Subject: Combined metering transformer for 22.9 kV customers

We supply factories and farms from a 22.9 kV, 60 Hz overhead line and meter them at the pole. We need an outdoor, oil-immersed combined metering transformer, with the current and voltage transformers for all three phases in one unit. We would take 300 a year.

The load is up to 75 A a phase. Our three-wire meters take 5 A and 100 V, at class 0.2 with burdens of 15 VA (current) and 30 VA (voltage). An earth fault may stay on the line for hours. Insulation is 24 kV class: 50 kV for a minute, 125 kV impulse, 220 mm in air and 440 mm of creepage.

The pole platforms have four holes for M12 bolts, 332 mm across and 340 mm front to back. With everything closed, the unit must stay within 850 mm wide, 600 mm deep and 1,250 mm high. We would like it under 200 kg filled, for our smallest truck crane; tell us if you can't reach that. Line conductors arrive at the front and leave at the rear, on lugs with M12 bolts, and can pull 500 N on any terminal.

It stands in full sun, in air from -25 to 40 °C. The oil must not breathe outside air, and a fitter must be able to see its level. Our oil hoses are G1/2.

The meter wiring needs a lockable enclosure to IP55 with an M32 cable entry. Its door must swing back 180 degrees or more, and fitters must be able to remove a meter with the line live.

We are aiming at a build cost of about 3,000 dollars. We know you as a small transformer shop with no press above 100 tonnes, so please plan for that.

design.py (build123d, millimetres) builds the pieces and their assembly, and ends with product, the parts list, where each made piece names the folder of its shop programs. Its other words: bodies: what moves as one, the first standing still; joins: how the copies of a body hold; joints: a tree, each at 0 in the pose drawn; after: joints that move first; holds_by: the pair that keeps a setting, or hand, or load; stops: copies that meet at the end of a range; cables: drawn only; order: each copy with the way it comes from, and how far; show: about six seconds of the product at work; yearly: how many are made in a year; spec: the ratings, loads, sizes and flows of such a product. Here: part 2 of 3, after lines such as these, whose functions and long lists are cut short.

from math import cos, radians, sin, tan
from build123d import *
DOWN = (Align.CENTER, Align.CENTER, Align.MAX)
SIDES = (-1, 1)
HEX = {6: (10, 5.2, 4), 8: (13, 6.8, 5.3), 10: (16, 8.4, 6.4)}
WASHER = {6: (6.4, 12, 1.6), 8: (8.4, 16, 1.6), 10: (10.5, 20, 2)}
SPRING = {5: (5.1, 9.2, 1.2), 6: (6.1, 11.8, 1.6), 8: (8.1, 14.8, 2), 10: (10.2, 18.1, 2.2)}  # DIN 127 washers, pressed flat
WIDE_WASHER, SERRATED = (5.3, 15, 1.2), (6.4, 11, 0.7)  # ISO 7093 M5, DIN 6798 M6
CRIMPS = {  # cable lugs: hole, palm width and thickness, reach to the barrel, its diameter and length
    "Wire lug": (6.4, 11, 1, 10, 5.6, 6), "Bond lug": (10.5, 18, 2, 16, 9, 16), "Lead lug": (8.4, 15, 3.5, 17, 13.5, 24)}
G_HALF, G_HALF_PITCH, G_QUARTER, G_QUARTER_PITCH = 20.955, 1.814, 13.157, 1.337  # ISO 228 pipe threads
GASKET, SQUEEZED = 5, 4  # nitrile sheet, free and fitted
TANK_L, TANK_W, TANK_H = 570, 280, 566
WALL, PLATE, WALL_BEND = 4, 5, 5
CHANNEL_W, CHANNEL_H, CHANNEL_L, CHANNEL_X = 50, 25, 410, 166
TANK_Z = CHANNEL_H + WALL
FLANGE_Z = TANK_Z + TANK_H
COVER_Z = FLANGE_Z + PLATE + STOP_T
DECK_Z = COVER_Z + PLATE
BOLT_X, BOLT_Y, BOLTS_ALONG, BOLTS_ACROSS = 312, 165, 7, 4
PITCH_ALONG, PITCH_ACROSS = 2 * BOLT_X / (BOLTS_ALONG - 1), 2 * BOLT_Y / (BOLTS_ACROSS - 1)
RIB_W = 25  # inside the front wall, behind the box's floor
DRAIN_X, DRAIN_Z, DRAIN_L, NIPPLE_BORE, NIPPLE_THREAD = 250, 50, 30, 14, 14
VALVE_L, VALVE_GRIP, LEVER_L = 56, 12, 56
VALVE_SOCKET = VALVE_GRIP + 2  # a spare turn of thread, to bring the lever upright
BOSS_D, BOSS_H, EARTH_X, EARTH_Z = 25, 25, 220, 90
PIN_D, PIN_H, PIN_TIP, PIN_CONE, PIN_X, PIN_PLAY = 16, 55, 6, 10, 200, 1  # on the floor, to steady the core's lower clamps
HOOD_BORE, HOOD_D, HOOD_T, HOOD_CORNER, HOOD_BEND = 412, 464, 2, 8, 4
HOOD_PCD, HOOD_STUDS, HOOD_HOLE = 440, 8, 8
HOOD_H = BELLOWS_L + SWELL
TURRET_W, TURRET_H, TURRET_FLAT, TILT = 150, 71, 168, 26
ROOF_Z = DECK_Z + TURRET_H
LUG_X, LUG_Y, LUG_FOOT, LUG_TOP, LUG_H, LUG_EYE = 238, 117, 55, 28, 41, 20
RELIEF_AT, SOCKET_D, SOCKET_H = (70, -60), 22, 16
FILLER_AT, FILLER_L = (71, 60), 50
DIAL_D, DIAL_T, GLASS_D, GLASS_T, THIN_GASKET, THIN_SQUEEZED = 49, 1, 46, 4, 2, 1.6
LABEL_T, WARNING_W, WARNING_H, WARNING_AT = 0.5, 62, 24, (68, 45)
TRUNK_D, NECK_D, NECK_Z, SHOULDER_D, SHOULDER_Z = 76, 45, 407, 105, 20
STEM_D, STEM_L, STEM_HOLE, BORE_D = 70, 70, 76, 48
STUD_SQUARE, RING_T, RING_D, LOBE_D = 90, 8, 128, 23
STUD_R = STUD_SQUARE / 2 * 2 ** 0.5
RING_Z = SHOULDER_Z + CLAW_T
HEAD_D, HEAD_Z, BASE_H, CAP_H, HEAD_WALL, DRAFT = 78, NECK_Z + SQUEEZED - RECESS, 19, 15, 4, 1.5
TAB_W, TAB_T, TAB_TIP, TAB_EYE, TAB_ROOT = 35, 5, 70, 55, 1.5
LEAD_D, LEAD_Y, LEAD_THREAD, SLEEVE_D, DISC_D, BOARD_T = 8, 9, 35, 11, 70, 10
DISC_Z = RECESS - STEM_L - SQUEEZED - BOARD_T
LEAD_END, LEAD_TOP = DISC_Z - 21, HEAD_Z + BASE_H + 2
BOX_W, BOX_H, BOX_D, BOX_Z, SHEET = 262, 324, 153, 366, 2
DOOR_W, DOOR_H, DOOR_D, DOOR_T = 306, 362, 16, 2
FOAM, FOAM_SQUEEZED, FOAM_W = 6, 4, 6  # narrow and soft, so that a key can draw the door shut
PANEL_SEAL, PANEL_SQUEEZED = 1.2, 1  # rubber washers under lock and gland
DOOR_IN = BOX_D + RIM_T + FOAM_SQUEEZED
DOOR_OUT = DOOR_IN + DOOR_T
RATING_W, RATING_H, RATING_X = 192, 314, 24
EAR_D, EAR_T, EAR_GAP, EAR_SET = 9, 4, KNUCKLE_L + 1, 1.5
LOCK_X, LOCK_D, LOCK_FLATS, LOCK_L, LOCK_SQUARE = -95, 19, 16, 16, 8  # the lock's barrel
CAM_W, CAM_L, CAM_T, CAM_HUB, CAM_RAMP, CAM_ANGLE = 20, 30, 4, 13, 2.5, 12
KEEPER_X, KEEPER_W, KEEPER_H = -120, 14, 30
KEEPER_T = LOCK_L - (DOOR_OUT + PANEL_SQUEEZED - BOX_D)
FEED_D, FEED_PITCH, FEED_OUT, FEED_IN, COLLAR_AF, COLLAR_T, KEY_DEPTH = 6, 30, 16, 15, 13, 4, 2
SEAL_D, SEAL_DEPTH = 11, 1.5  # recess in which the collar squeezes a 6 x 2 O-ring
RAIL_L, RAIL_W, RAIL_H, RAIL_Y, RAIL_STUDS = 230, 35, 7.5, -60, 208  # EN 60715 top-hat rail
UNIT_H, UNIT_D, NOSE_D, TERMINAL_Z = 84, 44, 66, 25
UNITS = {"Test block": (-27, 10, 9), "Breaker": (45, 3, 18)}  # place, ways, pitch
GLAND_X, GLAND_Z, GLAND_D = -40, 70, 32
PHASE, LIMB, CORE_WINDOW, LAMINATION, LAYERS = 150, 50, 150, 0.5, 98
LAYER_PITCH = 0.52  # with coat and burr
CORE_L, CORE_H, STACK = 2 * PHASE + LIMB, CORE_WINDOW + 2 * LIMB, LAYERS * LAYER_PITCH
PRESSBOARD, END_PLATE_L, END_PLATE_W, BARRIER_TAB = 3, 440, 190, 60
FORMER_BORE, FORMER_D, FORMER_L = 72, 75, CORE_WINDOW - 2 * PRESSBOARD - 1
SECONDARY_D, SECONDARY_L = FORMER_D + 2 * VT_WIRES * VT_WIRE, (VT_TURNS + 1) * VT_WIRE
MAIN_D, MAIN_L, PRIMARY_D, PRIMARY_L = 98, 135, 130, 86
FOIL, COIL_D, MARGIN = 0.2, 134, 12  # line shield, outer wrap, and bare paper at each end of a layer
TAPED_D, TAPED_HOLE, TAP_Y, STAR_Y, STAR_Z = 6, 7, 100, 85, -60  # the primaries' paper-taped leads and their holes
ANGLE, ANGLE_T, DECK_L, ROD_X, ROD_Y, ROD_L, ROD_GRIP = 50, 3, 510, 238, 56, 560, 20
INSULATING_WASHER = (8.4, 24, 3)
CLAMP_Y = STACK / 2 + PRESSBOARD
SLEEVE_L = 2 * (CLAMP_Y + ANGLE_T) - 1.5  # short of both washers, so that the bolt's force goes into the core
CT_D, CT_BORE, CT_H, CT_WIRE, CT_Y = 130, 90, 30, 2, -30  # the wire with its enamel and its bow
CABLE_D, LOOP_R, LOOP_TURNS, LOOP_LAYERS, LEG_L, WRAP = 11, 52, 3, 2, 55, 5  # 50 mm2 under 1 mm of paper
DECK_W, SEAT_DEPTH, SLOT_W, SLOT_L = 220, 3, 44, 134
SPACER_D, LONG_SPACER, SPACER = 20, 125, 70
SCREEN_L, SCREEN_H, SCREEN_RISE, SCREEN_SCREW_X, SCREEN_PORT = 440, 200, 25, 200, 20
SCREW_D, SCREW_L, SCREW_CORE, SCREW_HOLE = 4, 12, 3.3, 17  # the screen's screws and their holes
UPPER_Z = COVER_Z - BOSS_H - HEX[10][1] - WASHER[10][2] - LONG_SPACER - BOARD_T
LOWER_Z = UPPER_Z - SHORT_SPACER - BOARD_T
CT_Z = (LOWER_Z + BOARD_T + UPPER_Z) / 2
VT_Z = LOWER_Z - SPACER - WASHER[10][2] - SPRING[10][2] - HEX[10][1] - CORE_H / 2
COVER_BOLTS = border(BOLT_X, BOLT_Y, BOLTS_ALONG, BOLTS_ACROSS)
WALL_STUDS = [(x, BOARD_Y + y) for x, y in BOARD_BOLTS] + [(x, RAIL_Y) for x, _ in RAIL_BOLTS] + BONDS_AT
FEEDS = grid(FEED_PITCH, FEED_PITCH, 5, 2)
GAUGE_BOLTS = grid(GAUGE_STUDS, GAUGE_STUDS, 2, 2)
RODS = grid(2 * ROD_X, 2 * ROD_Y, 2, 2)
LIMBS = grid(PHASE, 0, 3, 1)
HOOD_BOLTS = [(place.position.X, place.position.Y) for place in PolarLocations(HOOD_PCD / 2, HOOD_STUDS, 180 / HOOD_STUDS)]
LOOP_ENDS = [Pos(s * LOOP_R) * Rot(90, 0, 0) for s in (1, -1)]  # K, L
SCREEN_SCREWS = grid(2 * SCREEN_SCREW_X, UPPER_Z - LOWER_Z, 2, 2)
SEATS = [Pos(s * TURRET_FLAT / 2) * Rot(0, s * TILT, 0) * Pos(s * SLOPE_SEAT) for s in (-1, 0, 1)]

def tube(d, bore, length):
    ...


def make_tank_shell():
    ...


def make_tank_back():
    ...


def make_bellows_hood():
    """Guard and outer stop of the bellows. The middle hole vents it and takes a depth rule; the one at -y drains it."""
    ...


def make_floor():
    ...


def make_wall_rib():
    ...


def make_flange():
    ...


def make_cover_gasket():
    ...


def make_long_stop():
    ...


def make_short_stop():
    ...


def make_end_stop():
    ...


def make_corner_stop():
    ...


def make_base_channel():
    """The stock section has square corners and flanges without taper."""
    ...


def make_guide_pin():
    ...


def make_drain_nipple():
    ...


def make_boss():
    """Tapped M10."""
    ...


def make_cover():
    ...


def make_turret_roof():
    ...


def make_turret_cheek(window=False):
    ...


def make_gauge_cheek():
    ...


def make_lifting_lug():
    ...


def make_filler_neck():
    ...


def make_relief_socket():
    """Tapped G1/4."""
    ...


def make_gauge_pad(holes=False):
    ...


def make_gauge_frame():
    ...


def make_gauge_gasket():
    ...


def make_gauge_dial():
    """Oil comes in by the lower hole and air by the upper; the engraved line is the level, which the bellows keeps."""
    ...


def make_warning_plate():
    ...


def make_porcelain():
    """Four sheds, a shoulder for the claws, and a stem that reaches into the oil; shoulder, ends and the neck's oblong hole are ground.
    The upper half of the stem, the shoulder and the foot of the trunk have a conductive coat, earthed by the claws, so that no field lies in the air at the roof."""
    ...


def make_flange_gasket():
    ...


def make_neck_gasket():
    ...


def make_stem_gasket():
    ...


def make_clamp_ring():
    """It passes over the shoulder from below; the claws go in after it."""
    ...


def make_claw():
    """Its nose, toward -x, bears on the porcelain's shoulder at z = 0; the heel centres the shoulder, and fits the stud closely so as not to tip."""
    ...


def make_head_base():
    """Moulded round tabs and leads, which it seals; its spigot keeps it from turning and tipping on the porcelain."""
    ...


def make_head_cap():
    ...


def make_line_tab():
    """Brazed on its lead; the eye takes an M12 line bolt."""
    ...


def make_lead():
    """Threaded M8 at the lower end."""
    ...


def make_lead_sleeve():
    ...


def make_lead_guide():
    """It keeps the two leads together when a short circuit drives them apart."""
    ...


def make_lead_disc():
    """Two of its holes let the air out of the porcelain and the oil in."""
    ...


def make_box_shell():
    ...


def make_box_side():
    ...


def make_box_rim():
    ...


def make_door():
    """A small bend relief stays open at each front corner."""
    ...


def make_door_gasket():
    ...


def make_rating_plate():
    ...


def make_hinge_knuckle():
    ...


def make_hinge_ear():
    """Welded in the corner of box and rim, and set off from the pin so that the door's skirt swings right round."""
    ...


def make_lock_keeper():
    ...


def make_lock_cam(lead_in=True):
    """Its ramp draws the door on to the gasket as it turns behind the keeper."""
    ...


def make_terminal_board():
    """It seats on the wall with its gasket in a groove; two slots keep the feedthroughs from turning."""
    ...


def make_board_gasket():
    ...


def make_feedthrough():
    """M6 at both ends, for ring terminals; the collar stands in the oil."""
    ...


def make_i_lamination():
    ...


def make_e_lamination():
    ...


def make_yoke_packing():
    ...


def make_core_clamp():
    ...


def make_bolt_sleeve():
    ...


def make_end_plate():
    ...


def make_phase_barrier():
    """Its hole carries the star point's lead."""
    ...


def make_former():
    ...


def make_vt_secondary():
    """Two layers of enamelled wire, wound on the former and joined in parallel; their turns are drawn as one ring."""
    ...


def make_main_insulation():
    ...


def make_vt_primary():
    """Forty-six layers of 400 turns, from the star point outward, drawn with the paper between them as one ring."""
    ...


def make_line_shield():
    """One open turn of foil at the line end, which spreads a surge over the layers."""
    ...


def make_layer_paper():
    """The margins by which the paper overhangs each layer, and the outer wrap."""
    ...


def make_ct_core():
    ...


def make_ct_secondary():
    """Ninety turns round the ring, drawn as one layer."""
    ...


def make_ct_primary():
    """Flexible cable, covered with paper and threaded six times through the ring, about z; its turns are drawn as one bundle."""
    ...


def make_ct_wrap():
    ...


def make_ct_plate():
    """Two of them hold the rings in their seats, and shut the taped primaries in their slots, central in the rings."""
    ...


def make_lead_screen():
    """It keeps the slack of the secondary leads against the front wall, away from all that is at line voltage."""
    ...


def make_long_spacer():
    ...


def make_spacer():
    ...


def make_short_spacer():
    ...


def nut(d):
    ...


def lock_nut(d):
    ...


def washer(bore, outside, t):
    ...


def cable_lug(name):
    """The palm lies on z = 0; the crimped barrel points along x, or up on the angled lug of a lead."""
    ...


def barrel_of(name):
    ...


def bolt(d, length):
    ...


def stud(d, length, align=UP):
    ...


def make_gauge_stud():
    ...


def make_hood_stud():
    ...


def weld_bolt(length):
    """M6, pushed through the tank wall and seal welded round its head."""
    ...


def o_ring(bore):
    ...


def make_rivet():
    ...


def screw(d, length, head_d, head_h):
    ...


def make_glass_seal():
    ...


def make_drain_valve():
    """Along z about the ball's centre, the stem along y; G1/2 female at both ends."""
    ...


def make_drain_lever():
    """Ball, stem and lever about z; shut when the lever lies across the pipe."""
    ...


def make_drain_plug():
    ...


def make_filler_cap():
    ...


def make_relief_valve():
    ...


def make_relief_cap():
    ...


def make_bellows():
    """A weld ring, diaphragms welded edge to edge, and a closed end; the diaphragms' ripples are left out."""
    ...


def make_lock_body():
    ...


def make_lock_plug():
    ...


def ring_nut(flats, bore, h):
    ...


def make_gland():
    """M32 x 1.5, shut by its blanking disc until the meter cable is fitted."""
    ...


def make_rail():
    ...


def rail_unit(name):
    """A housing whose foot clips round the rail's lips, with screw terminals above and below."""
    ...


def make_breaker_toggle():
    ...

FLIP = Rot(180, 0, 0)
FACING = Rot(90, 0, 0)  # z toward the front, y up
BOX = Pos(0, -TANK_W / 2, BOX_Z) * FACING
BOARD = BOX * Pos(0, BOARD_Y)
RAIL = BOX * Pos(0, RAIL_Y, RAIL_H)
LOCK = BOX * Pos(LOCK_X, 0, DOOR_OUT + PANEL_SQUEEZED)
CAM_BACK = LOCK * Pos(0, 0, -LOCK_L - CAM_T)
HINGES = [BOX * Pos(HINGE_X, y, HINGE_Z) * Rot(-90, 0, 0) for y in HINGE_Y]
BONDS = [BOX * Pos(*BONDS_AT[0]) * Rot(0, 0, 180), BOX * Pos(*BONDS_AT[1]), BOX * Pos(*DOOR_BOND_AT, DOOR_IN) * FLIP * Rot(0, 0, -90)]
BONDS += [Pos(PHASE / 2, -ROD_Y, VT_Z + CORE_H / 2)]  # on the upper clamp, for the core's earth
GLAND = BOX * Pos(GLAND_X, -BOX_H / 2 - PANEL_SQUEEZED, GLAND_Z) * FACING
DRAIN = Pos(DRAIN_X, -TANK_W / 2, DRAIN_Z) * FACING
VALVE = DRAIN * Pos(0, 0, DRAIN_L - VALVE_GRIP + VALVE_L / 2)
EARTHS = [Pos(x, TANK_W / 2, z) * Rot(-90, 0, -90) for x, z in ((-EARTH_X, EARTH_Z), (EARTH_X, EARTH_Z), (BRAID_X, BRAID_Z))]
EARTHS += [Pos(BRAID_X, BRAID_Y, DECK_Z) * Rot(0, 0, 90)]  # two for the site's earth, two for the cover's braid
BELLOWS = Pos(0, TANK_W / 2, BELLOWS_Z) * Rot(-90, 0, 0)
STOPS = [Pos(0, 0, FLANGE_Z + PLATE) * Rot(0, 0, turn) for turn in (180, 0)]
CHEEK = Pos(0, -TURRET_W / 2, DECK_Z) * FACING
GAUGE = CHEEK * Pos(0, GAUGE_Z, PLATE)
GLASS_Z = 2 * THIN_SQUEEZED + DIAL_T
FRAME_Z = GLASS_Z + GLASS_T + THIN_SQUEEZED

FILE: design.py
BUSHINGS = [Pos(0, 0, ROOF_Z) * seat for seat in SEATS]
POLES = [b * Rot(0, 0, turn) for b in BUSHINGS for turn in (180, 0)]  # K, L of each phase
STUDS = [b * Rot(0, 0, turn) * Pos(STUD_R) for b in BUSHINGS for turn in range(45, 360, 90)]

CORE = Pos(0, 0, VT_Z) * FACING
YOKE = (CORE_H - LIMB) / 2
CORE_BOLTS = [CORE * Pos(x, s * YOKE) for s in SIDES for x, _ in LIMBS]
LAYER = [CORE * Rot(0, 0, 180 * k) * Pos(0, 0, (k + 0.5) * LAYER_PITCH - (STACK + LAMINATION) / 2) for k in range(LAYERS)]
COILS = [Pos(x, 0, VT_Z) for x, _ in LIMBS]
RINGS = [Pos(x, CT_Y, CT_Z) for x, _ in LIMBS]
LOOPS = [ring * Pos(0, LOOP_R) * Plane((0, 0, 0), x_dir=(0, -1, 0), z_dir=(1, 0, 0)).location for ring in RINGS]
LEAD_LUGS = [pole * Pos(0, LEAD_Y, DISC_Z - HEX[8][1]) * Rot(0, 0, 90) * FLIP for pole in POLES]
SCREEN = Pos(0, -DECK_W / 2, CT_Z) * FACING
FEED_LUGS = [BOARD * Pos(*feed, BOARD_T + HEX[6][1]) * Rot(0, 0, -60) for feed in sorted(FEEDS)]
OIL_LUGS = [BOARD * Pos(x, y, KEY_DEPTH - COLLAR_T) * Rot(0, 0, -60 if y > 0 else 120) * FLIP for x, y in sorted(FEEDS)]
EARTH_LUGS = [bond * Pos(0, 0, SERRATED[2]) for bond in BONDS]
BOSS_ENDS = [earth * Pos(0, 0, BOSS_H) for earth in EARTHS]
CORE_HEADS = [place * Pos(0, 0, CLAMP_Y + ANGLE_T) for place in CORE_BOLTS]
CORE_TIPS = [place * FLIP * Pos(0, 0, CLAMP_Y + ANGLE_T + INSULATING_WASHER[2]) for place in CORE_BOLTS]
SINK = (SQUEEZED - GASKET) / 2  # gaskets and foam are drawn at their free thickness


def copies(part, places, shift=Location()):
    return [place * shift * part for place in places]


def spots(frame, points):
    return [frame * Pos(*p) for p in points]


def lift(z):
    return Pos(0, 0, z)


if __name__ == "__main__":
    bolts, rods = spots(Location(), COVER_BOLTS), spots(Location(), RODS)
    feeds, gauge_studs, leads = spots(BOARD * lift(KEY_DEPTH), FEEDS), spots(GAUGE, GAUGE_BOLTS), [pole * Pos(0, LEAD_Y) for pole in POLES]
    board_studs, rail_studs, hood_studs = spots(BOX, WALL_STUDS[:8]), spots(BOX, WALL_STUDS[8:10]), spots(BELLOWS, HOOD_BOLTS)
    (m6, w6, spring6), (m8, w8, spring8), (m10, w10, spring10) = [(nut(d), washer(*WASHER[d]), washer(*SPRING[d])) for d in HEX]
    (t6, s6), (t8, s8), (t10, s10) = [(WASHER[d][2], SPRING[d][2]) for d in HEX]
    wire_t, tail_t = CRIMPS["Wire lug"][2], CRIMPS["Lead lug"][2]
    under_boss, over_vt, under_vt = lift(COVER_Z - BOSS_H), lift(LOWER_Z - SPACER), lift(VT_Z - CORE_H / 2)
    assembly = Compound(children=[
        lift(CHANNEL_H) * make_floor(),  # Floor-1
        *copies(make_guide_pin(), [Pos(s * PIN_X, -s * ROD_Y, TANK_Z) for s in SIDES]),  # Guide pin
        Pos(0, WALL - TANK_W / 2, TANK_Z + TANK_H / 2) * FACING * make_tank_shell(),  # Tank shell-1
        Pos(0, TANK_W / 2, TANK_Z + TANK_H / 2) * FACING * make_tank_back(),  # Tank back-1
        Pos(0, WALL + (RIB_W - TANK_W) / 2, BOX_Z + (SHEET - BOX_H - WALL) / 2) * make_wall_rib(),  # Wall rib-1
        lift(FLANGE_Z) * make_flange(),  # Flange-1
        *copies(make_base_channel(), [Pos(s * CHANNEL_X, 0, CHANNEL_H) for s in SIDES], Rot(0, 0, 90) * FLIP),  # Base channel
        DRAIN * make_drain_nipple(),  # Drain nipple-1
        VALVE * make_drain_valve(),  # Drain valve-1
        VALVE * Rot(-90, 0, 0) * make_drain_lever(),  # Drain lever-1
        VALVE * lift(VALVE_L / 2) * make_drain_plug(),  # Drain plug-1
        *copies(make_boss(), EARTHS + [rod * under_boss for rod in rods]),  # Boss
        *copies(w10, BOSS_ENDS[:2]),  # Earth washer
        *copies(cable_lug("Bond lug"), BOSS_ENDS[2:]),  # Bond lug
        *copies(spring10, BOSS_ENDS, lift(t10)),  # Earth spring washer
        *copies(bolt(10, 20), BOSS_ENDS, lift(t10 + s10)),  # Earth bolt
        BELLOWS * make_bellows(),  # Bellows-1
        BELLOWS * lift(HOOD_H) * FLIP * make_bellows_hood(),  # Bellows hood-1
        *copies(make_hood_stud(), hood_studs),  # Hood stud
        *copies(w6, hood_studs, lift(HOOD_T)),  # Hood washer
        *copies(lock_nut(6), hood_studs, lift(HOOD_T + t6)),  # Hood nut

        lift(FLANGE_Z + PLATE) * make_cover_gasket(),  # Cover gasket-1
        *copies(make_long_stop(), STOPS, Pos(-PITCH_ALONG, BOLT_Y)),  # Long stop
        *copies(make_short_stop(), STOPS, Pos(1.5 * PITCH_ALONG, BOLT_Y)),  # Short stop
        *copies(make_end_stop(), STOPS, Pos(BOLT_X) * Rot(0, 0, -90)),  # End stop
        *copies(make_corner_stop(), [stop * Pos(s * BOLT_X, BOLT_Y) * Rot(0, 0, 45 - 45 * s) for stop in STOPS for s in SIDES]),  # Corner stop
        lift(COVER_Z) * make_cover(),  # Cover-1
        *copies(bolt(8, 40), bolts, lift(DECK_Z + t8)),  # Cover bolt
        *copies(w8, [b * lift(z) for z in (DECK_Z, FLANGE_Z - t8) for b in bolts]),  # Cover washer
        *copies(spring8, bolts, lift(FLANGE_Z - t8) * FLIP),  # Cover spring washer
        *copies(m8, bolts, lift(FLANGE_Z - t8 - s8) * FLIP),  # Cover nut
        lift(ROOF_Z - WALL) * make_turret_roof(),  # Turret roof-1
        CHEEK * lift(-WALL) * make_gauge_cheek(),  # Gauge cheek-1
        CHEEK * lift(-TURRET_W) * make_turret_cheek(),  # Turret cheek-1

        *copies(make_lifting_lug(), [Rot(0, 0, turn) for turn in (0, 180)], Pos(-LUG_X - PLATE / 2, -LUG_Y, DECK_Z) * Rot(0, 0, 90) * FACING),  # Lifting lug
        Pos(*FILLER_AT, ROOF_Z) * make_filler_neck(),  # Filler neck-1
        Pos(*FILLER_AT, ROOF_Z + FILLER_L - VALVE_GRIP) * make_filler_cap(),  # Filler cap-1
        Pos(*RELIEF_AT, ROOF_Z) * make_relief_socket(),  # Relief socket-1
        Pos(*RELIEF_AT, ROOF_Z + SOCKET_H) * make_relief_valve(),  # Relief valve-1
        Pos(*RELIEF_AT, ROOF_Z + SOCKET_H + 7) * make_relief_cap(),  # Relief cap-1
        GAUGE * lift(-PLATE) * make_gauge_pad(),  # Gauge pad-1
        *copies(make_gauge_stud(), gauge_studs),  # Gauge stud
        GAUGE * make_gauge_gasket(),  # Gauge gasket-1
        GAUGE * lift(THIN_SQUEEZED) * make_gauge_dial(),  # Gauge dial-1
        GAUGE * lift(GLASS_Z) * stud(GLASS_D, GLASS_T),  # Gauge glass-1
        GAUGE * lift(GLASS_Z) * make_glass_seal(),  # Glass seal-1
        GAUGE * lift(FRAME_Z) * make_gauge_frame(),  # Gauge frame-1
        *copies(w6, gauge_studs, lift(FRAME_Z + PLATE)),  # Gauge washer
        *copies(spring6, gauge_studs, lift(FRAME_Z + PLATE + t6)),  # Gauge spring washer
        *copies(m6, gauge_studs, lift(FRAME_Z + PLATE + t6 + s6)),  # Gauge nut
        CHEEK * Pos(*WARNING_AT) * make_warning_plate(),  # Warning plate-1

        *copies(stud(10, 55), STUDS),  # Bushing stud
        *copies(make_flange_gasket(), BUSHINGS),  # Flange gasket

        *copies(make_porcelain(), BUSHINGS),  # Porcelain
        *copies(make_claw(), STUDS, lift(SHOULDER_Z)),  # Claw
        *copies(make_clamp_ring(), BUSHINGS, lift(RING_Z)),  # Clamp ring
        *copies(w10, STUDS, lift(RING_Z + RING_T)),  # Ring washer
        *copies(spring10, STUDS, lift(RING_Z + RING_T + t10)),  # Ring spring washer
        *copies(m10, STUDS, lift(RING_Z + RING_T + t10 + s10)),  # Ring nut
        *copies(make_neck_gasket(), BUSHINGS, lift(NECK_Z + SINK)),  # Neck gasket
        *copies(make_stem_gasket(), BUSHINGS, lift(SINK - STEM_L - SQUEEZED)),  # Stem gasket
        *copies(make_head_base(), BUSHINGS, lift(HEAD_Z)),  # Head base
        *copies(make_head_cap(), BUSHINGS, lift(HEAD_Z + BASE_H)),  # Head cap
        *copies(make_line_tab(), POLES, lift(HEAD_Z + BASE_H - TAB_T)),  # Line tab
        *copies(make_lead(), leads, lift(LEAD_END)),  # Lead
        *copies(make_lead_sleeve(), leads, lift(-STEM_L - SQUEEZED)),  # Lead sleeve
        *copies(make_lead_guide(), BUSHINGS, lift(-STEM_L - SQUEEZED)),  # Lead guide
        *copies(make_lead_disc(), BUSHINGS, lift(DISC_Z)),  # Lead disc
        *copies(m8, LEAD_LUGS, FLIP),  # Lead nut
        *copies(cable_lug("Lead lug"), LEAD_LUGS),  # Lead lug
        *copies(spring8, LEAD_LUGS, lift(tail_t)),  # Tail spring washer
        *copies(m8, LEAD_LUGS, lift(tail_t + s8)),  # Tail nut

        BOX * Pos(BOX_W / 2 - SHEET, 0, BOX_D / 2) * Rot(-90, 0, 0) * Rot(0, 90, 0) * make_box_shell(),  # Box shell-1
        BOX * Pos(-BOX_W / 2, 0, BOX_D / 2) * Rot(0, 90, 0) * make_box_side(),  # Box side-1
        BOX * lift(BOX_D) * make_box_rim(),  # Box rim-1
        BOX * Pos(KEEPER_X, 0, BOX_D - KEEPER_T) * make_lock_keeper(),  # Lock keeper-1
        *copies(make_hinge_ear(), [hinge * lift(z) for hinge in HINGES for z in (-EAR_GAP / 2 - EAR_T, EAR_GAP / 2)]),  # Hinge ear
        *copies(make_hinge_knuckle(), HINGES, lift(-EAR_GAP / 2)),  # Hinge knuckle
        *copies(make_rivet(), HINGES, lift(EAR_GAP / 2 + EAR_T)),  # Hinge rivet
        BOX * lift(DOOR_IN) * make_door(),  # Door-1
        BOX * lift(DOOR_IN - (FOAM + FOAM_SQUEEZED) / 2) * make_door_gasket(),  # Door gasket-1
        BOX * Pos(RATING_X, 0, DOOR_OUT) * make_rating_plate(),  # Rating plate-1
        LOCK * make_lock_body(),  # Lock body-1
        LOCK * make_lock_plug(),  # Lock plug-1
        LOCK * FLIP * tube(24, LOCK_D, PANEL_SEAL),  # Lock seal-1
        LOCK * lift(-PANEL_SQUEEZED - DOOR_T) * FLIP * ring_nut(22, LOCK_D, 4),  # Lock nut-1
        CAM_BACK * Rot(0, 0, 180) * make_lock_cam(),  # Lock cam-1
        CAM_BACK * FLIP * washer(*WIDE_WASHER),  # Cam washer-1
        CAM_BACK * FLIP * lift(WIDE_WASHER[2]) * washer(*SPRING[5]),  # Cam spring washer-1
        CAM_BACK * FLIP * lift(WIDE_WASHER[2] + SPRING[5][2]) * screw(5, 12, 8.5, 5),  # Cam screw-1
        GLAND * make_gland(),  # Gland-1
        GLAND * FLIP * tube(38, GLAND_D, PANEL_SEAL),  # Gland seal-1
        GLAND * lift(-PANEL_SQUEEZED - SHEET) * FLIP * ring_nut(36, GLAND_D, 5),  # Gland nut-1
        *copies(weld_bolt(25), board_studs, lift(-WALL)),  # Board stud
        BOARD * lift(SINK) * make_board_gasket(),  # Board gasket-1
        BOARD * lift(BOARD_T) * FLIP * make_terminal_board(),  # Terminal board-1
        *copies(w6, board_studs, lift(BOARD_T)),  # Board washer
        *copies(lock_nut(6), board_studs, lift(BOARD_T + t6)),  # Board nut
        *copies(make_feedthrough(), feeds),  # Feedthrough
        *copies(o_ring(FEED_D), feeds, lift(SEAL_DEPTH / 2)),  # Feed O-ring
        *copies(m6, [lug * side for side in (FLIP, lift(wire_t + s6)) for lug in FEED_LUGS]),  # Feed nut
        *copies(m6, OIL_LUGS, lift(wire_t + s6)),  # Feed nut
        *copies(cable_lug("Wire lug"), FEED_LUGS + OIL_LUGS + EARTH_LUGS),  # Wire lug
        *copies(spring6, FEED_LUGS + OIL_LUGS + EARTH_LUGS, lift(wire_t)),  # Wire spring washer
        *copies(weld_bolt(16), rail_studs, lift(-WALL)),  # Rail stud
        RAIL * lift(-RAIL_H) * make_rail(),  # Rail-1
        *copies(lock_nut(6), rail_studs, lift(1)),  # Rail nut
        RAIL * Pos(UNITS["Test block"][0]) * rail_unit("Test block"),  # Test block-1
        RAIL * Pos(UNITS["Breaker"][0]) * rail_unit("Breaker"),  # Breaker-1
        RAIL * Pos(UNITS["Breaker"][0], 0, NOSE_D - 3) * Rot(-30, 0, 0) * make_breaker_toggle(),  # Breaker toggle-1
        *copies(weld_bolt(16), BONDS[:2], lift(-WALL)),  # Earth stud
        BONDS[2] * stud(6, 12),  # Door earth stud-1
        BONDS[3] * stud(6, 12),  # Core earth stud-1
        *copies(washer(*SERRATED), BONDS),  # Earth lock washer
        *copies(m6, EARTH_LUGS, lift(wire_t + s6)),  # Earth nut

        *copies(stud(10, ROD_L, DOWN), rods, under_boss * lift(ROD_GRIP)),  # Hanger rod
        *copies(m10, rods, under_boss * FLIP),  # Hanger nut
        *copies(w10, rods, lift(UPPER_Z + BOARD_T + LONG_SPACER)),  # Hanger washer
        *copies(make_long_spacer(), rods, lift(UPPER_Z + BOARD_T)),  # Long spacer
        *copies(make_spacer(), rods, over_vt),  # Spacer
        *copies(make_ct_plate(), [lift(UPPER_Z + BOARD_T) * Rot(0, 180, 0), lift(LOWER_Z)]),  # CT plate
        *copies(make_short_spacer(), rods, lift(LOWER_Z + BOARD_T)),  # Short spacer
        *copies(make_ct_core(), RINGS),  # CT core
        *copies(make_ct_secondary(), RINGS, Rot(0, 0, -85)),  # CT secondary
        *copies(make_ct_primary(), LOOPS),  # CT primary
        *copies(make_ct_wrap(), LOOPS),  # CT wrap
        SCREEN * make_lead_screen(),  # Lead screen-1
        *copies(screw(SCREW_D, SCREW_L, 8, 3.1), spots(SCREEN, SCREEN_SCREWS), lift(PRESSBOARD)),  # Screen screw
        *copies(make_e_lamination(), LAYER, Pos(0, -YOKE)),  # E lamination
        *copies(make_i_lamination(), LAYER, Pos(0, YOKE)),  # I lamination
        *copies(make_yoke_packing(), [CORE * Pos(0, s * YOKE, z) for z in (STACK / 2, -CLAMP_Y) for s in SIDES]),  # Yoke packing
        *copies(make_core_clamp(), [lift(VT_Z) * Rot(0, over, 0) * Rot(0, 0, turn) for turn in (180, 0) for over in (0, 180)], Pos(0, CLAMP_Y, -CORE_H / 2)),  # Core clamp
        *copies(make_bolt_sleeve(), CORE_BOLTS, lift(-SLEEVE_L / 2)),  # Bolt sleeve
        *copies(w8, CORE_HEADS + CORE_TIPS),  # Core washer
        *copies(bolt(8, 90), CORE_HEADS, lift(t8)),  # Core bolt
        *copies(washer(*INSULATING_WASHER), CORE_TIPS, FLIP),  # Insulating washer
        *copies(lock_nut(8), CORE_TIPS, lift(t8)),  # Core nut
        *copies(make_end_plate(), [lift(VT_Z + z) for z in (-FORMER_L / 2 - PRESSBOARD, FORMER_L / 2)]),  # End plate
        *copies(make_phase_barrier(), [Pos((s * PHASE - PRESSBOARD) / 2, 0, VT_Z) for s in SIDES], Rot(0, 90, 0)),  # Phase barrier
        *copies(make_former(), COILS, lift(-FORMER_L / 2)),  # Former
        *copies(make_vt_secondary(), COILS, lift(-SECONDARY_L / 2)),  # VT secondary
        *copies(make_main_insulation(), COILS, lift(-MAIN_L / 2)),  # Main insulation
        *copies(make_vt_primary(), COILS, lift(-PRIMARY_L / 2)),  # VT primary
        *copies(make_line_shield(), COILS, lift(-PRIMARY_L / 2)),  # Line shield
        *copies(make_layer_paper(), COILS),  # Layer paper
        *copies(w10, [rod * level for level in (over_vt, under_vt) for rod in rods], FLIP),  # Hanger washer
        *copies(spring10, rods, over_vt * FLIP * lift(t10)),  # Hanger spring washer
        *copies(m10, [rod * level for level in (over_vt * lift(-s10), under_vt, under_vt * lift(-HEX[10][1])) for rod in rods], FLIP * lift(t10)),  # Hanger nut
    ])


def named(piece, first, last=None, step=1):
    return [f"{piece}-{n}" for n in (range(first, last + 1, step) if last else range(1, first + 1))]


def made(material, finish, *names, **more):
    return {name: {"folder": name.lower().replace(" ", "_"), "material": material, "finish": finish, **more} for name in names}


def bought(what, finish, *names, **more):
    return {name: {"bought": what, "finish": finish, **more} for name in names}


def thread(male, d, pitch, start, end):
    return {"male": male, "d": d, "pitch": pitch, "from": [0, 0, start], "to": [0, 0, end]}


def weldable(what, d, pitch, length, name):
    return bought(f"{what} M{d}x{length} A2", "stainless steel", name, material="stainless steel 304", threads=[thread(True, d, pitch, 1, length)])


def put(names, way=None, travel=40, **more):
    return {"put": [names] if isinstance(names, str) else names, **({"from": list(way), "travel": travel} if way else {}), **more}


def at(place, *point):
    return list((place * Pos(*point)).position)


def way(place, *direction):
    return list((place * Pos(*direction)).position - place.position)


GREY, RED, LAMINATE, ZINC = "#c9c8c6 paint", "#b8402f plastic", "#8a5a2b plastic", "zinc steel"
ABOVE, BELOW, FRONT, BACK, LEFT, RIGHT = (0, 0, 1), (0, 0, -1), (0, -1, 0), (0, 1, 0), (-1, 0, 0), (1, 0, 0)

PIECES = {
    **made("structural steel S355", GREY, "Floor", "Tank shell", "Tank back", "Wall rib", "Flange", "Long stop", "Short stop", "End stop", "Corner stop",
           "Cover", "Turret roof", "Gauge cheek", "Turret cheek", "Lifting lug", "Gauge pad", "Gauge frame", "Hinge ear"),
    **made("mild steel S235", GREY, "Base channel", "Filler neck", "Relief socket", "Clamp ring", "Hinge knuckle", "Lock keeper", "Core clamp", "Guide pin"),
    **made("mild steel S235", GREY, "Drain nipple", threads=[thread(True, G_HALF, G_HALF_PITCH, DRAIN_L, DRAIN_L - NIPPLE_THREAD)]),
    **made("mild steel S235", GREY, "Boss", threads=[thread(False, 10, 1.5, 0, BOSS_H)]),
    **made("steel DC01", GREY, "Box shell", "Box side", "Box rim", "Door"),
    **made("structural steel S355", ZINC, "Lock cam"),
    **made("electrical steel M400-50A", "dark grey steel", "E lamination", "I lamination"),
    **made("aluminium A380", GREY, "Claw"),
    **made("aluminium 5052-H32", "black paint", "Rating plate", "Warning plate"),
    **made("copper", "tin", "Line tab"),
    **made("copper", "copper", "Lead"),
    **made("brass C360", "brass", "Feedthrough"),
    **made("bakelite", RED, "Head base", "Head cap"),
    **made("acetal (POM)", "white plastic", "Gauge dial"),
    **made("rubber NBR", "black rubber", "Cover gasket", "Gauge gasket", "Board gasket", "Stem gasket"),
    **made("rubber NBR", "#b59b7c rubber", "Neck gasket"),
    **made("rubber NBR", "grey rubber", "Flange gasket"),
    **made("foam", "black rubber", "Door gasket"),  # closed-cell EPDM of the softest grade, 14 kPa at a quarter squeezed
    **made("card", "#c8a468 plastic", "Yoke packing", "End plate", "Phase barrier", "Lead screen"),  # transformer pressboard
    **made("phenolic laminate", LAMINATE, "Lead sleeve", "Lead guide", "Lead disc", "Terminal board", "CT plate", "Long spacer", "Spacer",
           "Short spacer", "Bolt sleeve", "Former"),
    **made("mild steel S235", GREY, "Bellows hood"),

    **bought("welded expansion bellows for instrument transformers, 380 x 280 x 45 free, with weld ring, stroke 85 mm, 20 N/mm, 0.5 bar", "stainless steel", "Bellows",
             material="stainless steel 304"),
    **bought("porcelain transformer bushing 24 kV, four sheds, keyed neck, metallised flange, without conductor", "#3a1812 glossy plastic", "Porcelain",
             material="porcelain", grams=5400),  # the finish is a brown glaze
    **bought("toughened sight glass 46 x 4", "clear", "Gauge glass", material="glass"),
    **bought("U-section rubber band for a 46 x 4 glass", "black rubber", "Glass seal", material="rubber NBR"),
    **bought("ball valve G1/2 with lever, PTFE seats", GREY, "Drain valve", material="brass",
             threads=[thread(False, G_HALF, G_HALF_PITCH, s * VALVE_L / 2, s * (VALVE_L / 2 - VALVE_SOCKET)) for s in SIDES]),
    **bought("ball valve G1/2 with lever, PTFE seats", GREY, "Drain lever", material="brass"),
    **bought("square-head pipe plug G1/2", GREY, "Drain plug", material="brass", threads=[thread(True, G_HALF, G_HALF_PITCH, 0, -10)]),
    **bought("pipe cap G1/2 with gasket", GREY, "Filler cap", material="brass", threads=[thread(False, G_HALF, G_HALF_PITCH, 0, VALVE_GRIP)]),
    **bought("pressure and vacuum relief valve G1/4, 0.3 bar out and 0.2 bar in", "brass", "Relief valve", material="brass", threads=[thread(True, G_QUARTER, G_QUARTER_PITCH, 0, -10)]),
    **bought("pressure and vacuum relief valve G1/4, 0.3 bar out and 0.2 bar in", "yellow plastic", "Relief cap", material="PVC"),
    **bought("quarter-turn cam lock 19 x 16, weatherproof", "chrome", "Lock body", material="zinc", threads=[thread(True, LOCK_D, 1, 0, -LOCK_L)]),
    **bought("quarter-turn cam lock 19 x 16, weatherproof", "chrome", "Lock plug", material="zinc", threads=[thread(False, 5, 0.8, 0.5 - LOCK_L - CAM_T, 8 - LOCK_L)]),
    **bought("panel nut M19 x 1", ZINC, "Lock nut", material="steel", threads=[thread(False, LOCK_D, 1, 0, 4)]),
    **bought("cable gland M32 x 1.5 with blanking disc", "brass", "Gland", material="brass", threads=[thread(True, GLAND_D, 1.5, 0, -10)]),
    **bought("sealing washer 19 x 24", "black rubber", "Lock seal", material="rubber EPDM"),
    **bought("sealing washer 32 x 38", "black rubber", "Gland seal", material="rubber EPDM"),
    **bought("gland lock nut M32 x 1.5", "brass", "Gland nut", material="brass", threads=[thread(False, GLAND_D, 1.5, 0, 5)]),
    **bought("top-hat rail EN 60715 35 x 7.5", ZINC, "Rail", material="steel"),
    **bought("test terminal block, 10 ways with shorting links, 500 V 20 A, rail clip", "grey plastic", "Test block", material="PA6", grams=300),
    **bought("miniature circuit breaker, 3 poles, 400 V 6 A, rail clip", "white plastic", "Breaker", material="PA6", grams=330),
    **bought("miniature circuit breaker, 3 poles, 400 V 6 A, rail clip", "black plastic", "Breaker toggle", material="PA6"),
    **bought("strip-wound toroidal core 130 x 90 x 30, nanocrystalline, taped", "dark grey steel", "CT core", material="steel", grams=1200),
    **bought("enamelled copper wire 1.6 mm, 10 m, wound on as 90 turns", "copper", "CT secondary", material="copper", grams=180),
    **bought("paper-covered flexible copper cable 50 mm2, 2.3 m, wound on as 6 turns", "#b98f55 plastic", "CT primary", material="copper", grams=1100),

    **bought("enamelled copper wire 1.5 mm, 42 m, wound on as 2 x 80 turns", "copper", "VT secondary", material="copper", grams=660),
    **bought("kraft paper tape 0.13 x 135 mm, wound on 8.3 thick", "#c8a468 plastic", "Main insulation", material="paper", grams=320),
    **bought("enamelled copper wire 0.18 mm, 6.6 km, wound on as 18,257 turns", "copper", "VT primary", material="copper", grams=1500),
    **bought("epoxy-dotted kraft paper tape 0.13 x 110 mm, one turn a layer and 2 thick outside", "#c8a468 plastic", "Layer paper", material="paper", grams=330),
    **bought("copper foil 0.2 x 86 mm, wound on as one open turn", "copper", "Line shield", material="copper", grams=60),
    **bought("crepe paper tape 25 mm", "#c8a468 plastic", "CT wrap", material="paper", grams=250),
    **weldable("weld stud ISO 13918", 6, 1, 25, "Gauge stud"), **weldable("weld stud ISO 13918", 10, 1.5, 55, "Bushing stud"),
    **weldable("weld bolt DIN 34817", 6, 1, 25, "Board stud"), **weldable("weld bolt DIN 34817", 6, 1, 16, "Rail stud"),
    **weldable("weld bolt DIN 34817", 6, 1, 16, "Earth stud"), **weldable("weld stud ISO 13918", 6, 1, 12, "Door earth stud"),
    **weldable("weld stud ISO 13918", 6, 1, 12, "Core earth stud"), **weldable("weld stud ISO 13918 PT", 6, 1, 16, "Hood stud"),
    **bought("serrated lock washer DIN 6798 M6", ZINC, "Earth lock washer", material="steel"),
    **bought("ring terminal DIN 46234 6-6", "tin", "Wire lug", material="copper"),
    **bought("tubular cable lug 25 mm2 M10", "tin", "Bond lug", material="copper"),
    **bought("tubular cable lug 50 mm2 M8, narrow palm, angled", "tin", "Lead lug", material="copper"),
    **bought("washer ISO 7093 M5", ZINC, "Cam washer", material="steel"), **bought("lock washer DIN 127 M5", ZINC, "Cam spring washer", material="steel"),
    **bought("lock washer DIN 127 M6", ZINC, "Gauge spring washer", "Wire spring washer", material="steel"),
    **bought("lock washer DIN 127 M8", ZINC, "Cover spring washer", "Tail spring washer", material="steel"),
    **bought("lock washer DIN 127 M10", ZINC, "Ring spring washer", "Earth spring washer", "Hanger spring washer", material="steel"),
    **bought("ISO4017 M8x40", ZINC, "Cover bolt"), **bought("ISO4017 M8x90", ZINC, "Core bolt"), **bought("ISO4017 M10x20", ZINC, "Earth bolt"),
    **bought("ISO4762 M5x12", ZINC, "Cam screw"), **bought(f"ROD M10x{ROD_L}", ZINC, "Hanger rod"),
    **bought(f"ISO7045 M{SCREW_D}x{SCREW_L}", "white plastic", "Screen screw", material="PA6"),
    **bought(f"RIVET 4x{EAR_GAP + 2 * EAR_T}", "stainless steel", "Hinge rivet", material="stainless steel 304"),
    **bought("ISO4032 M6", ZINC, "Gauge nut", "Earth nut"), **bought("ISO4032 M6", "brass", "Feed nut", material="brass"),
    **bought("ISO4032 M8", ZINC, "Cover nut"), **bought("ISO4032 M8", "brass", "Lead nut", "Tail nut", material="brass"),
    **bought("ISO7040 M6", ZINC, "Board nut", "Rail nut", "Hood nut"), **bought("ISO7040 M8", ZINC, "Core nut"),
    **bought("ISO4032 M10", ZINC, "Ring nut", "Hanger nut"),
    **bought("ISO7089 M6", ZINC, "Gauge washer", "Board washer", "Hood washer"),
    **bought("ISO7089 M8", ZINC, "Cover washer", "Core washer"), **bought("laminated paper washer 8.4 x 24 x 3", LAMINATE, "Insulating washer", material="phenolic laminate"),
    **bought("ISO7089 M10", ZINC, "Ring washer", "Hanger washer", "Earth washer"),
    **bought("ORING 6x2", "black rubber", "Feed O-ring", material="rubber NBR"),
}

WALL_BOLTS = [*named("Board stud", 8), *named("Rail stud", 2), *named("Earth stud", 2)]
STOP_BARS = [named("Corner stop", 4), named("Long stop", 2), named("Short stop", 2), named("End stop", 2)]
WELDS = {  # MIG fillet and corner seams, oil-tight round the wall bolts' heads; TIG round the bellows' ring; the stops are tacked; gauge, bushing, hood, door and core studs are stud welded
    "Floor-1": ["Tank shell-1", "Tank back-1", *named("Base channel", 2), *named("Guide pin", 2)],
    "Flange-1": [bar for bars in STOP_BARS for bar in bars],
    "Tank shell-1": ["Tank back-1", "Wall rib-1", "Flange-1", "Drain nipple-1", "Box shell-1", "Box side-1", *WALL_BOLTS],
    "Tank back-1": ["Flange-1", *named("Boss", 3), "Bellows-1", *named("Hood stud", HOOD_STUDS)],
    "Box shell-1": ["Box side-1", "Box rim-1", *named("Hinge ear", 4)],
    "Box rim-1": ["Box side-1", "Lock keeper-1", *named("Hinge ear", 4)],
    "Door-1": [*named("Hinge knuckle", 2), "Door earth stud-1"],
    "Cover-1": ["Turret roof-1", "Gauge cheek-1", "Turret cheek-1", *named("Lifting lug", 2), *named("Boss", 4, 8)],
    "Turret roof-1": ["Gauge cheek-1", "Turret cheek-1", "Filler neck-1", "Relief socket-1", *named("Bushing stud", 12)],
    "Gauge pad-1": ["Gauge cheek-1", *named("Gauge stud", 4)],
    "Core clamp-2": ["Core earth stud-1"],
}
PHASES = (1, 2, 3)
VT_LAYERS = ("Former", "VT secondary", "Main insulation", "VT primary", "Line shield", "Layer paper")  # each is wound on the one before
CT_LAYERS = ("CT core", "CT secondary", "CT primary", "CT wrap")
JOINS = [
    *[[a, b, "weld"] for a, others in WELDS.items() for b in others],
    *[[f"Lead-{n}", f"Line tab-{n}", "solder"] for n in range(1, 7)],  # silver brazed by torch
    *[[f"Head base-{(n + 1) // 2}", f"{piece}-{n}", "overmould"] for n in range(1, 7) for piece in ("Line tab", "Lead")],
    *[[f"Lead sleeve-{n}", f"Lead-{n}", "glue"] for n in range(1, 7)],  # epoxy, as in the three lines below
    *[[f"Head cap-{(n + 1) // 2}", f"Line tab-{n}", "glue"] for n in range(1, 7)],
    *[[former, end, "glue"] for former in named("Former", 3) for end in named("End plate", 2)],
    *[[f"{a}-{n}", f"{b}-{n}", "glue"] for n in PHASES for a, b in (("Head cap", "Head base"), ("Lead guide", "Lead disc"))],
    *[[f"{wound}-{n}", f"{under}-{n}", "linked"] for n in PHASES for layers in (VT_LAYERS, CT_LAYERS) for under, wound in zip(layers, layers[1:])],
    ["Board gasket-1", "Terminal board-1", "glue"], ["Gauge gasket-1", "Gauge pad-1", "glue"],
    ["Cover gasket-1", "Flange-1", "glue"], *[[gasket, "Turret roof-1", "glue"] for gasket in named("Flange gasket", 3)],  # tacked in place, then squeezed
    ["Door gasket-1", "Door-1", "glue"], ["Rating plate-1", "Door-1", "glue"], ["Warning plate-1", "Gauge cheek-1", "glue"],
    *[[f"{unit}-1", "Rail-1", "clamp"] for unit in UNITS],
]


def bushing_steps(n):
    place, pair, four = BUSHINGS[n - 1], (2 * n - 1, 2 * n), (4 * n - 3, 4 * n)
    up, down = way(place, *ABOVE), way(place, *BELOW)
    return [
        {"group": f"head {n}", "steps": [put(named("Lead", *pair)), put(named("Line tab", *pair), up),
                                         put(f"Head base-{n}", down, 540), put(f"Head cap-{n}", up)]},  # the base is moulded on
        {"group": f"bushing {n}", "steps": [
            put(f"@head {n}"), put(f"Neck gasket-{n}", down, 540), put(f"Porcelain-{n}", down, 540), put(named("Lead sleeve", *pair), down, 540),
            put(f"Lead guide-{n}", down, 540), put(f"Stem gasket-{n}", down, 60), put(f"Lead disc-{n}", down, 60), put(named("Lead nut", *pair), down),
            put(f"Clamp ring-{n}", down, 160), *[put(f"Claw-{k}", way(STUDS[k - 1], *RIGHT)) for k in range(four[0], four[1] + 1)]]},
        put(f"Flange gasket-{n}", up, 70), put(f"@bushing {n}", up, 170),
        *[put(named(piece, k, k + 1), path=[way(place, 0, 0, 25), [0, y, 0]])  # the nuts are turned until the gasket is 4 thick
          for piece in ("Ring washer", "Ring spring washer", "Ring nut") for k, y in ((four[0], 90), (four[0] + 2, -90))],
    ]


def winding(group, layers, n):
    return {"group": f"{group} {n}", "steps": [put(f"{layers[0]}-{n}"), *[put(f"{layer}-{n}", in_place="wound") for layer in layers[1:]]]}


ORDER = [
    put("Floor-1"), put(named("Base channel", 2), BELOW), put(named("Guide pin", 2), ABOVE), put("Tank shell-1", ABOVE), put(WALL_BOLTS, BACK),
    put("Wall rib-1", BACK), put("Tank back-1", BACK), put("Flange-1", ABOVE), put(named("Boss", 3), BACK), put("Drain nipple-1", FRONT),
    *[put(bars, ABOVE) for bars in STOP_BARS],
    {"group": "rim", "steps": [put("Box rim-1"), put("Lock keeper-1", BACK)]},
    put("Box shell-1", FRONT), put("Box side-1", LEFT), put("@rim", FRONT), put(named("Hinge ear", 4), RIGHT),
    put("Bellows-1", BACK), put(named("Hood stud", HOOD_STUDS), BACK),
    # Tank, cover and door are painted once they are welded; threads, earthing faces and the bellows are masked
    put("Bellows hood-1", BACK, 100), put(named("Hood washer", HOOD_STUDS), BACK, 100), put(named("Hood nut", HOOD_STUDS), BACK, 100),
    # The valve is screwed on with its lever open to clear the base, and all pipe threads take oil-proof sealant, which is left undrawn
    {"group": "valve", "steps": [put(["Drain valve-1", "Drain lever-1"]), put("Drain plug-1", FRONT)]}, put("@valve", FRONT),
    *[winding("coil", VT_LAYERS, n) for n in PHASES], *[winding("ct", CT_LAYERS, n) for n in PHASES],
    {"group": "clamp", "steps": [put("Core clamp-2"), put("Core earth stud-1", ABOVE)]},
    {"group": "vt", "steps": [
        put("End plate-1"), put(named("Phase barrier", 2), ABOVE), *[put(f"@coil {n}", ABOVE, 160) for n in PHASES], put("End plate-2", ABOVE),
        put(named("E lamination", 1, LAYERS, 2), BELOW, 220), put(named("E lamination", 2, LAYERS, 2), ABOVE, 220),
        put(named("I lamination", 1, LAYERS, 2), ABOVE, 60), put(named("I lamination", 2, LAYERS, 2), BELOW, 60),
        put(named("Bolt sleeve", 6), FRONT, 80), put(named("Yoke packing", 2), FRONT, 60), put(named("Yoke packing", 3, 4), BACK, 60),
        put("Core clamp-1", FRONT, 60), put("@clamp", FRONT, 60), put(named("Core clamp", 3, 4), BACK, 60), put(named("Core washer", 6), FRONT, 60),
        put(named("Core bolt", 6), FRONT, 130), *[put(piece, BACK, 60) for piece in (named("Insulating washer", 6), named("Core washer", 7, 12), named("Core nut", 6))],
        *[put(piece, ABOVE) for piece in ("Earth lock washer-4", "Wire lug-24", "Wire spring washer-24", "Earth nut-4")]]},
    {"group": "glass", "steps": [put("Gauge glass-1"), put("Glass seal-1", in_place="opened")]},  # stretched over the glass's edge
    {"group": "cover", "steps": [
        put("Cover-1"), put("Turret roof-1", ABOVE), put("Gauge cheek-1", FRONT), put("Turret cheek-1", BACK), put(named("Boss", 5, 8), BELOW),
        put(["Filler neck-1", "Relief socket-1", "Boss-4", *named("Lifting lug", 2)], ABOVE), put("Gauge pad-1", FRONT), put(named("Gauge stud", 4), FRONT),
        *[put(named("Bushing stud", 4 * n - 3, 4 * n), way(BUSHINGS[n - 1], *ABOVE)) for n in PHASES],
        *[put(piece, FRONT) for piece in ("Gauge gasket-1", "Gauge dial-1", "@glass", "Gauge frame-1", named("Gauge washer", 4),
                                          named("Gauge spring washer", 4), named("Gauge nut", 4), "Warning plate-1")],
        *[step for n in (2, 1, 3) for step in bushing_steps(n)],
        *[put(piece, BELOW, 560) for piece in (named("Hanger rod", 4), named("Hanger nut", 4), named("Hanger washer", 4), named("Long spacer", 4), "CT plate-1",
                                               "@ct 1", "@ct 2", "@ct 3", named("Short spacer", 4), "CT plate-2", named("Spacer", 4), named("Hanger washer", 5, 8),
                                               named("Hanger spring washer", 4), named("Hanger nut", 5, 8), "@vt", named("Hanger washer", 9, 12),
                                               named("Hanger nut", 9, 12), named("Hanger nut", 13, 16))],
        # The lugs are crimped on the CT primaries' ends, at K together with the VT's lead
        *[put(named(piece, 2 * n - 1, 2 * n), path=[way(BUSHINGS[n - 1], 0, 0, -25), [0, -220, 0]])
          for n in PHASES for piece in ("Lead lug", "Tail spring washer", "Tail nut")],
        put("Lead screen-1", FRONT), put(named("Screen screw", 4), FRONT)]},
    # All that hangs on the cover is dried under vacuum, and its nuts are tightened again; as it is lowered, its lower clamps find the guide pins
    put("Cover gasket-1", ABOVE), put("@cover", ABOVE, 600),
    *[put([f"{piece}-{first + k}" for k in row], side, 45)
      for piece, first, side in (("Cover washer", 0, ABOVE), ("Cover bolt", 0, ABOVE), ("Cover washer", 18, BELOW), ("Cover spring washer", 0, BELOW), ("Cover nut", 0, BELOW))
      for row in (range(1, 8), (8, 10), (9, 11), range(12, 19))],
    {"group": "board", "steps": [
        put("Terminal board-1"), put("Board gasket-1", BACK), put(named("Feed O-ring", 10), BACK), put(named("Feedthrough", 10), BACK, 50),
        *[put(piece, FRONT) for piece in (named("Feed nut", 10), named("Wire lug", 10), named("Wire spring washer", 10), named("Feed nut", 11, 20))],
        # The secondary leads are drawn out through the window and bolted on in front of the box; their slack goes back between wall and screen
        *[put(piece, BACK) for piece in (named("Wire lug", 11, 20), named("Wire spring washer", 11, 20), named("Feed nut", 21, 30))]]},
    *[put(piece, FRONT, 180) for piece in ("@board", named("Board washer", 8), named("Board nut", 8))],
    put(["Relief valve-1", "Relief cap-1"], ABOVE, 15),
    # The unit is filled in a vacuum chamber to over the stems' ends, so that oil rises to the heads when the air is let in; it is topped up to the gauge's
    # line at 30 C. The bellows then takes the oil's swell and shrinkage, so that the level stays at the line and the relief valve shut; the 84 litres of oil are left undrawn
    put("Filler cap-1", ABOVE, 15), put([*named("Earth washer", 2), "Bond lug-1"], BACK), put(named("Earth spring washer", 3), BACK), put(named("Earth bolt", 3), BACK),
    *[put(piece, ABOVE) for piece in ("Bond lug-2", "Earth spring washer-4", "Earth bolt-4")],
    {"group": "rail", "steps": [put("Rail-1"), put(["Breaker-1", "Breaker toggle-1"], RIGHT, 130), put("Test block-1", LEFT, 150)]},
    put("@rail", FRONT, 180), put(named("Rail nut", 2), FRONT, 180), put("Gland seal-1", BELOW), put("Gland-1", BELOW), put("Gland nut-1", ABOVE, 15),
    *[put(piece, FRONT, 180) for piece in (named("Earth lock washer", 2), named("Wire lug", 21, 22), named("Wire spring washer", 21, 22), named("Earth nut", 2))],
    {"group": "door", "steps": [
        put("Door-1"), put([*named("Hinge knuckle", 2), "Door earth stud-1"], BACK),
        *[put(piece, FRONT) for piece in ("Rating plate-1", "Lock seal-1", ["Lock body-1", "Lock plug-1"])],
        *[put(piece, BACK) for piece in ("Door gasket-1", "Lock nut-1", "Lock cam-1", "Cam washer-1", "Cam spring washer-1", "Cam screw-1",
                                         "Earth lock washer-3", "Wire lug-23", "Wire spring washer-23", "Earth nut-3")]]},
    # The cam is greased; the door is hung and riveted standing open, then shut and locked
    put("@door", RIGHT, 60, turn={"at": at(HINGES[0], 0, 0, 0), "axis": ABOVE, "angle": 90}), put(named("Hinge rivet", 2), ABOVE),
]


# Wiring: each point of a cable is a place and the way in which the cable runs there
def cable(d, finish, *points, last="frame"):
    bodies = ["frame"] * (len(points) - 1) + [last]
    return {"d": d, "finish": finish, "through": [[body, list(point), list(direction)] for body, (point, direction) in zip(bodies, points)]}


def terminal(unit, n, side, going):
    x, ways, pitch = UNITS[unit]
    return at(RAIL, x + (n - (ways - 1) / 2) * pitch, side * UNIT_H / 2, TERMINAL_Z), going


def crimp(name, place, going=1):
    """The mouth of a lug's barrel, for a cable that leaves (1) or enters (-1) it."""
    barrel = place * barrel_of(name)
    return at(barrel, 0, 0, CRIMPS[name][-1]), way(barrel, 0, 0, going)


def post(n):
    return crimp("Wire lug", FEED_LUGS[n])


def pin(n):
    """A lead's way from the room between wall and screen into its lug."""
    x, y, z = at(OIL_LUGS[n] * barrel_of("Wire lug"), 0, 0, CRIMPS["Wire lug"][-1] + 5)
    return ((x, RISER_Y, z - 7), ABOVE), ((x, y + 5, z), FRONT), crimp("Wire lug", OIL_LUGS[n], -1)


PAPER, EARTH_WIRE = "#c8a468 plastic", "green and yellow plastic"  # leads in the oil are copper in paper tape
RISER_Y, NEUTRAL = -DECK_W / 2 - 11, 6  # feedthroughs 0 to 5 are the CTs', 7 to 9 the VT's phases
LEGS = [loop * end for loop in LOOPS for end in LOOP_ENDS]
CABLES = [cable(CABLE_D, PAPER, (at(leg, 0, 0, LEG_L), ABOVE), crimp("Lead lug", lug, -1)) for leg, lug in zip(LEGS, LEAD_LUGS)]  # the CT primaries' own ends
STAR_OUT = VT_Z - PRIMARY_L / 2 - MARGIN
CABLES += [  # the star point: the primaries' inner ends, crimped together and taped, and joined to nothing else
    cable(TAPED_D, PAPER, ((s * PHASE, MAIN_D / 2 + 4, STAR_OUT), BELOW), ((s * (PHASE - 10), COIL_D / 2, VT_Z + STAR_Z - 3), BACK),
          ((s * PHASE / 2, STAR_Y, VT_Z + STAR_Z), (-s, 0, 0)), ((s * 10, COIL_D / 2, VT_Z + STAR_Z - 3), FRONT), ((0, MAIN_D / 2 + 4, STAR_OUT), ABOVE)) for s in SIDES]
for k, (x, _) in enumerate(LIMBS):
    plate_edge, gap_z, beside = -END_PLATE_W / 2, (MAIN_L + FORMER_L) / 4, x + (-35 if x > 0 else 35)
    CABLES += [
        cable(TAPED_D, PAPER, crimp("Lead lug", LEAD_LUGS[2 * k]), ((beside, 0, CT_Z + 60), BACK), ((beside, TAP_Y - 20, CT_Z + 55), BACK),
              ((x, TAP_Y, UPPER_Z + BOARD_T + 5), BELOW), ((x, TAP_Y, LOWER_Z), BELOW), ((x, TAP_Y + 4, VT_Z + CORE_WINDOW / 2), BELOW),
              ((x, COIL_D / 2, VT_Z + 30), FRONT)),  # K to the VT primary and its shield
        *[cable(3, PAPER, ((x, -SECONDARY_D / 2, VT_Z + s * gap_z), FRONT), ((x, plate_edge + 2, VT_Z + s * gap_z), FRONT), ((x, plate_edge - 9, VT_Z + s * gap_z + 15), ABOVE),
                ((x, plate_edge - 9, VT_Z + YOKE + 10), ABOVE), ((x / 2, RISER_Y, CT_Z - SCREEN_H / 2 + SCREEN_RISE), ABOVE), *pin(n)) for s, n in ((1, 7 + k), (-1, NEUTRAL))],
        *[cable(3, PAPER, ((x + s * 7, CT_Y - CT_D / 2 - 1, CT_Z), FRONT), ((x + s * 4, -DECK_W / 2 - PRESSBOARD, CT_Z), FRONT),
                ((x + s * 4, RISER_Y, CT_Z + 8), ABOVE), *pin(n)) for s, n in ((-1, 2 * k), (1, 2 * k + 1))],
        cable(3, "red plastic", post(7 + k), terminal("Breaker", k, 1, BELOW)),
        cable(3, "red plastic", terminal("Breaker", k, -1, BELOW), *[(at(RAIL, 9 * k - 6, s * UNIT_H / 2, NOSE_D + 10), ABOVE) for s in SIDES],
              terminal("Test block", 7 + k, 1, BELOW)),
    ]
CABLES += [cable(3, "black plastic", post(n), terminal("Test block", n, 1, BELOW)) for n in range(7)]
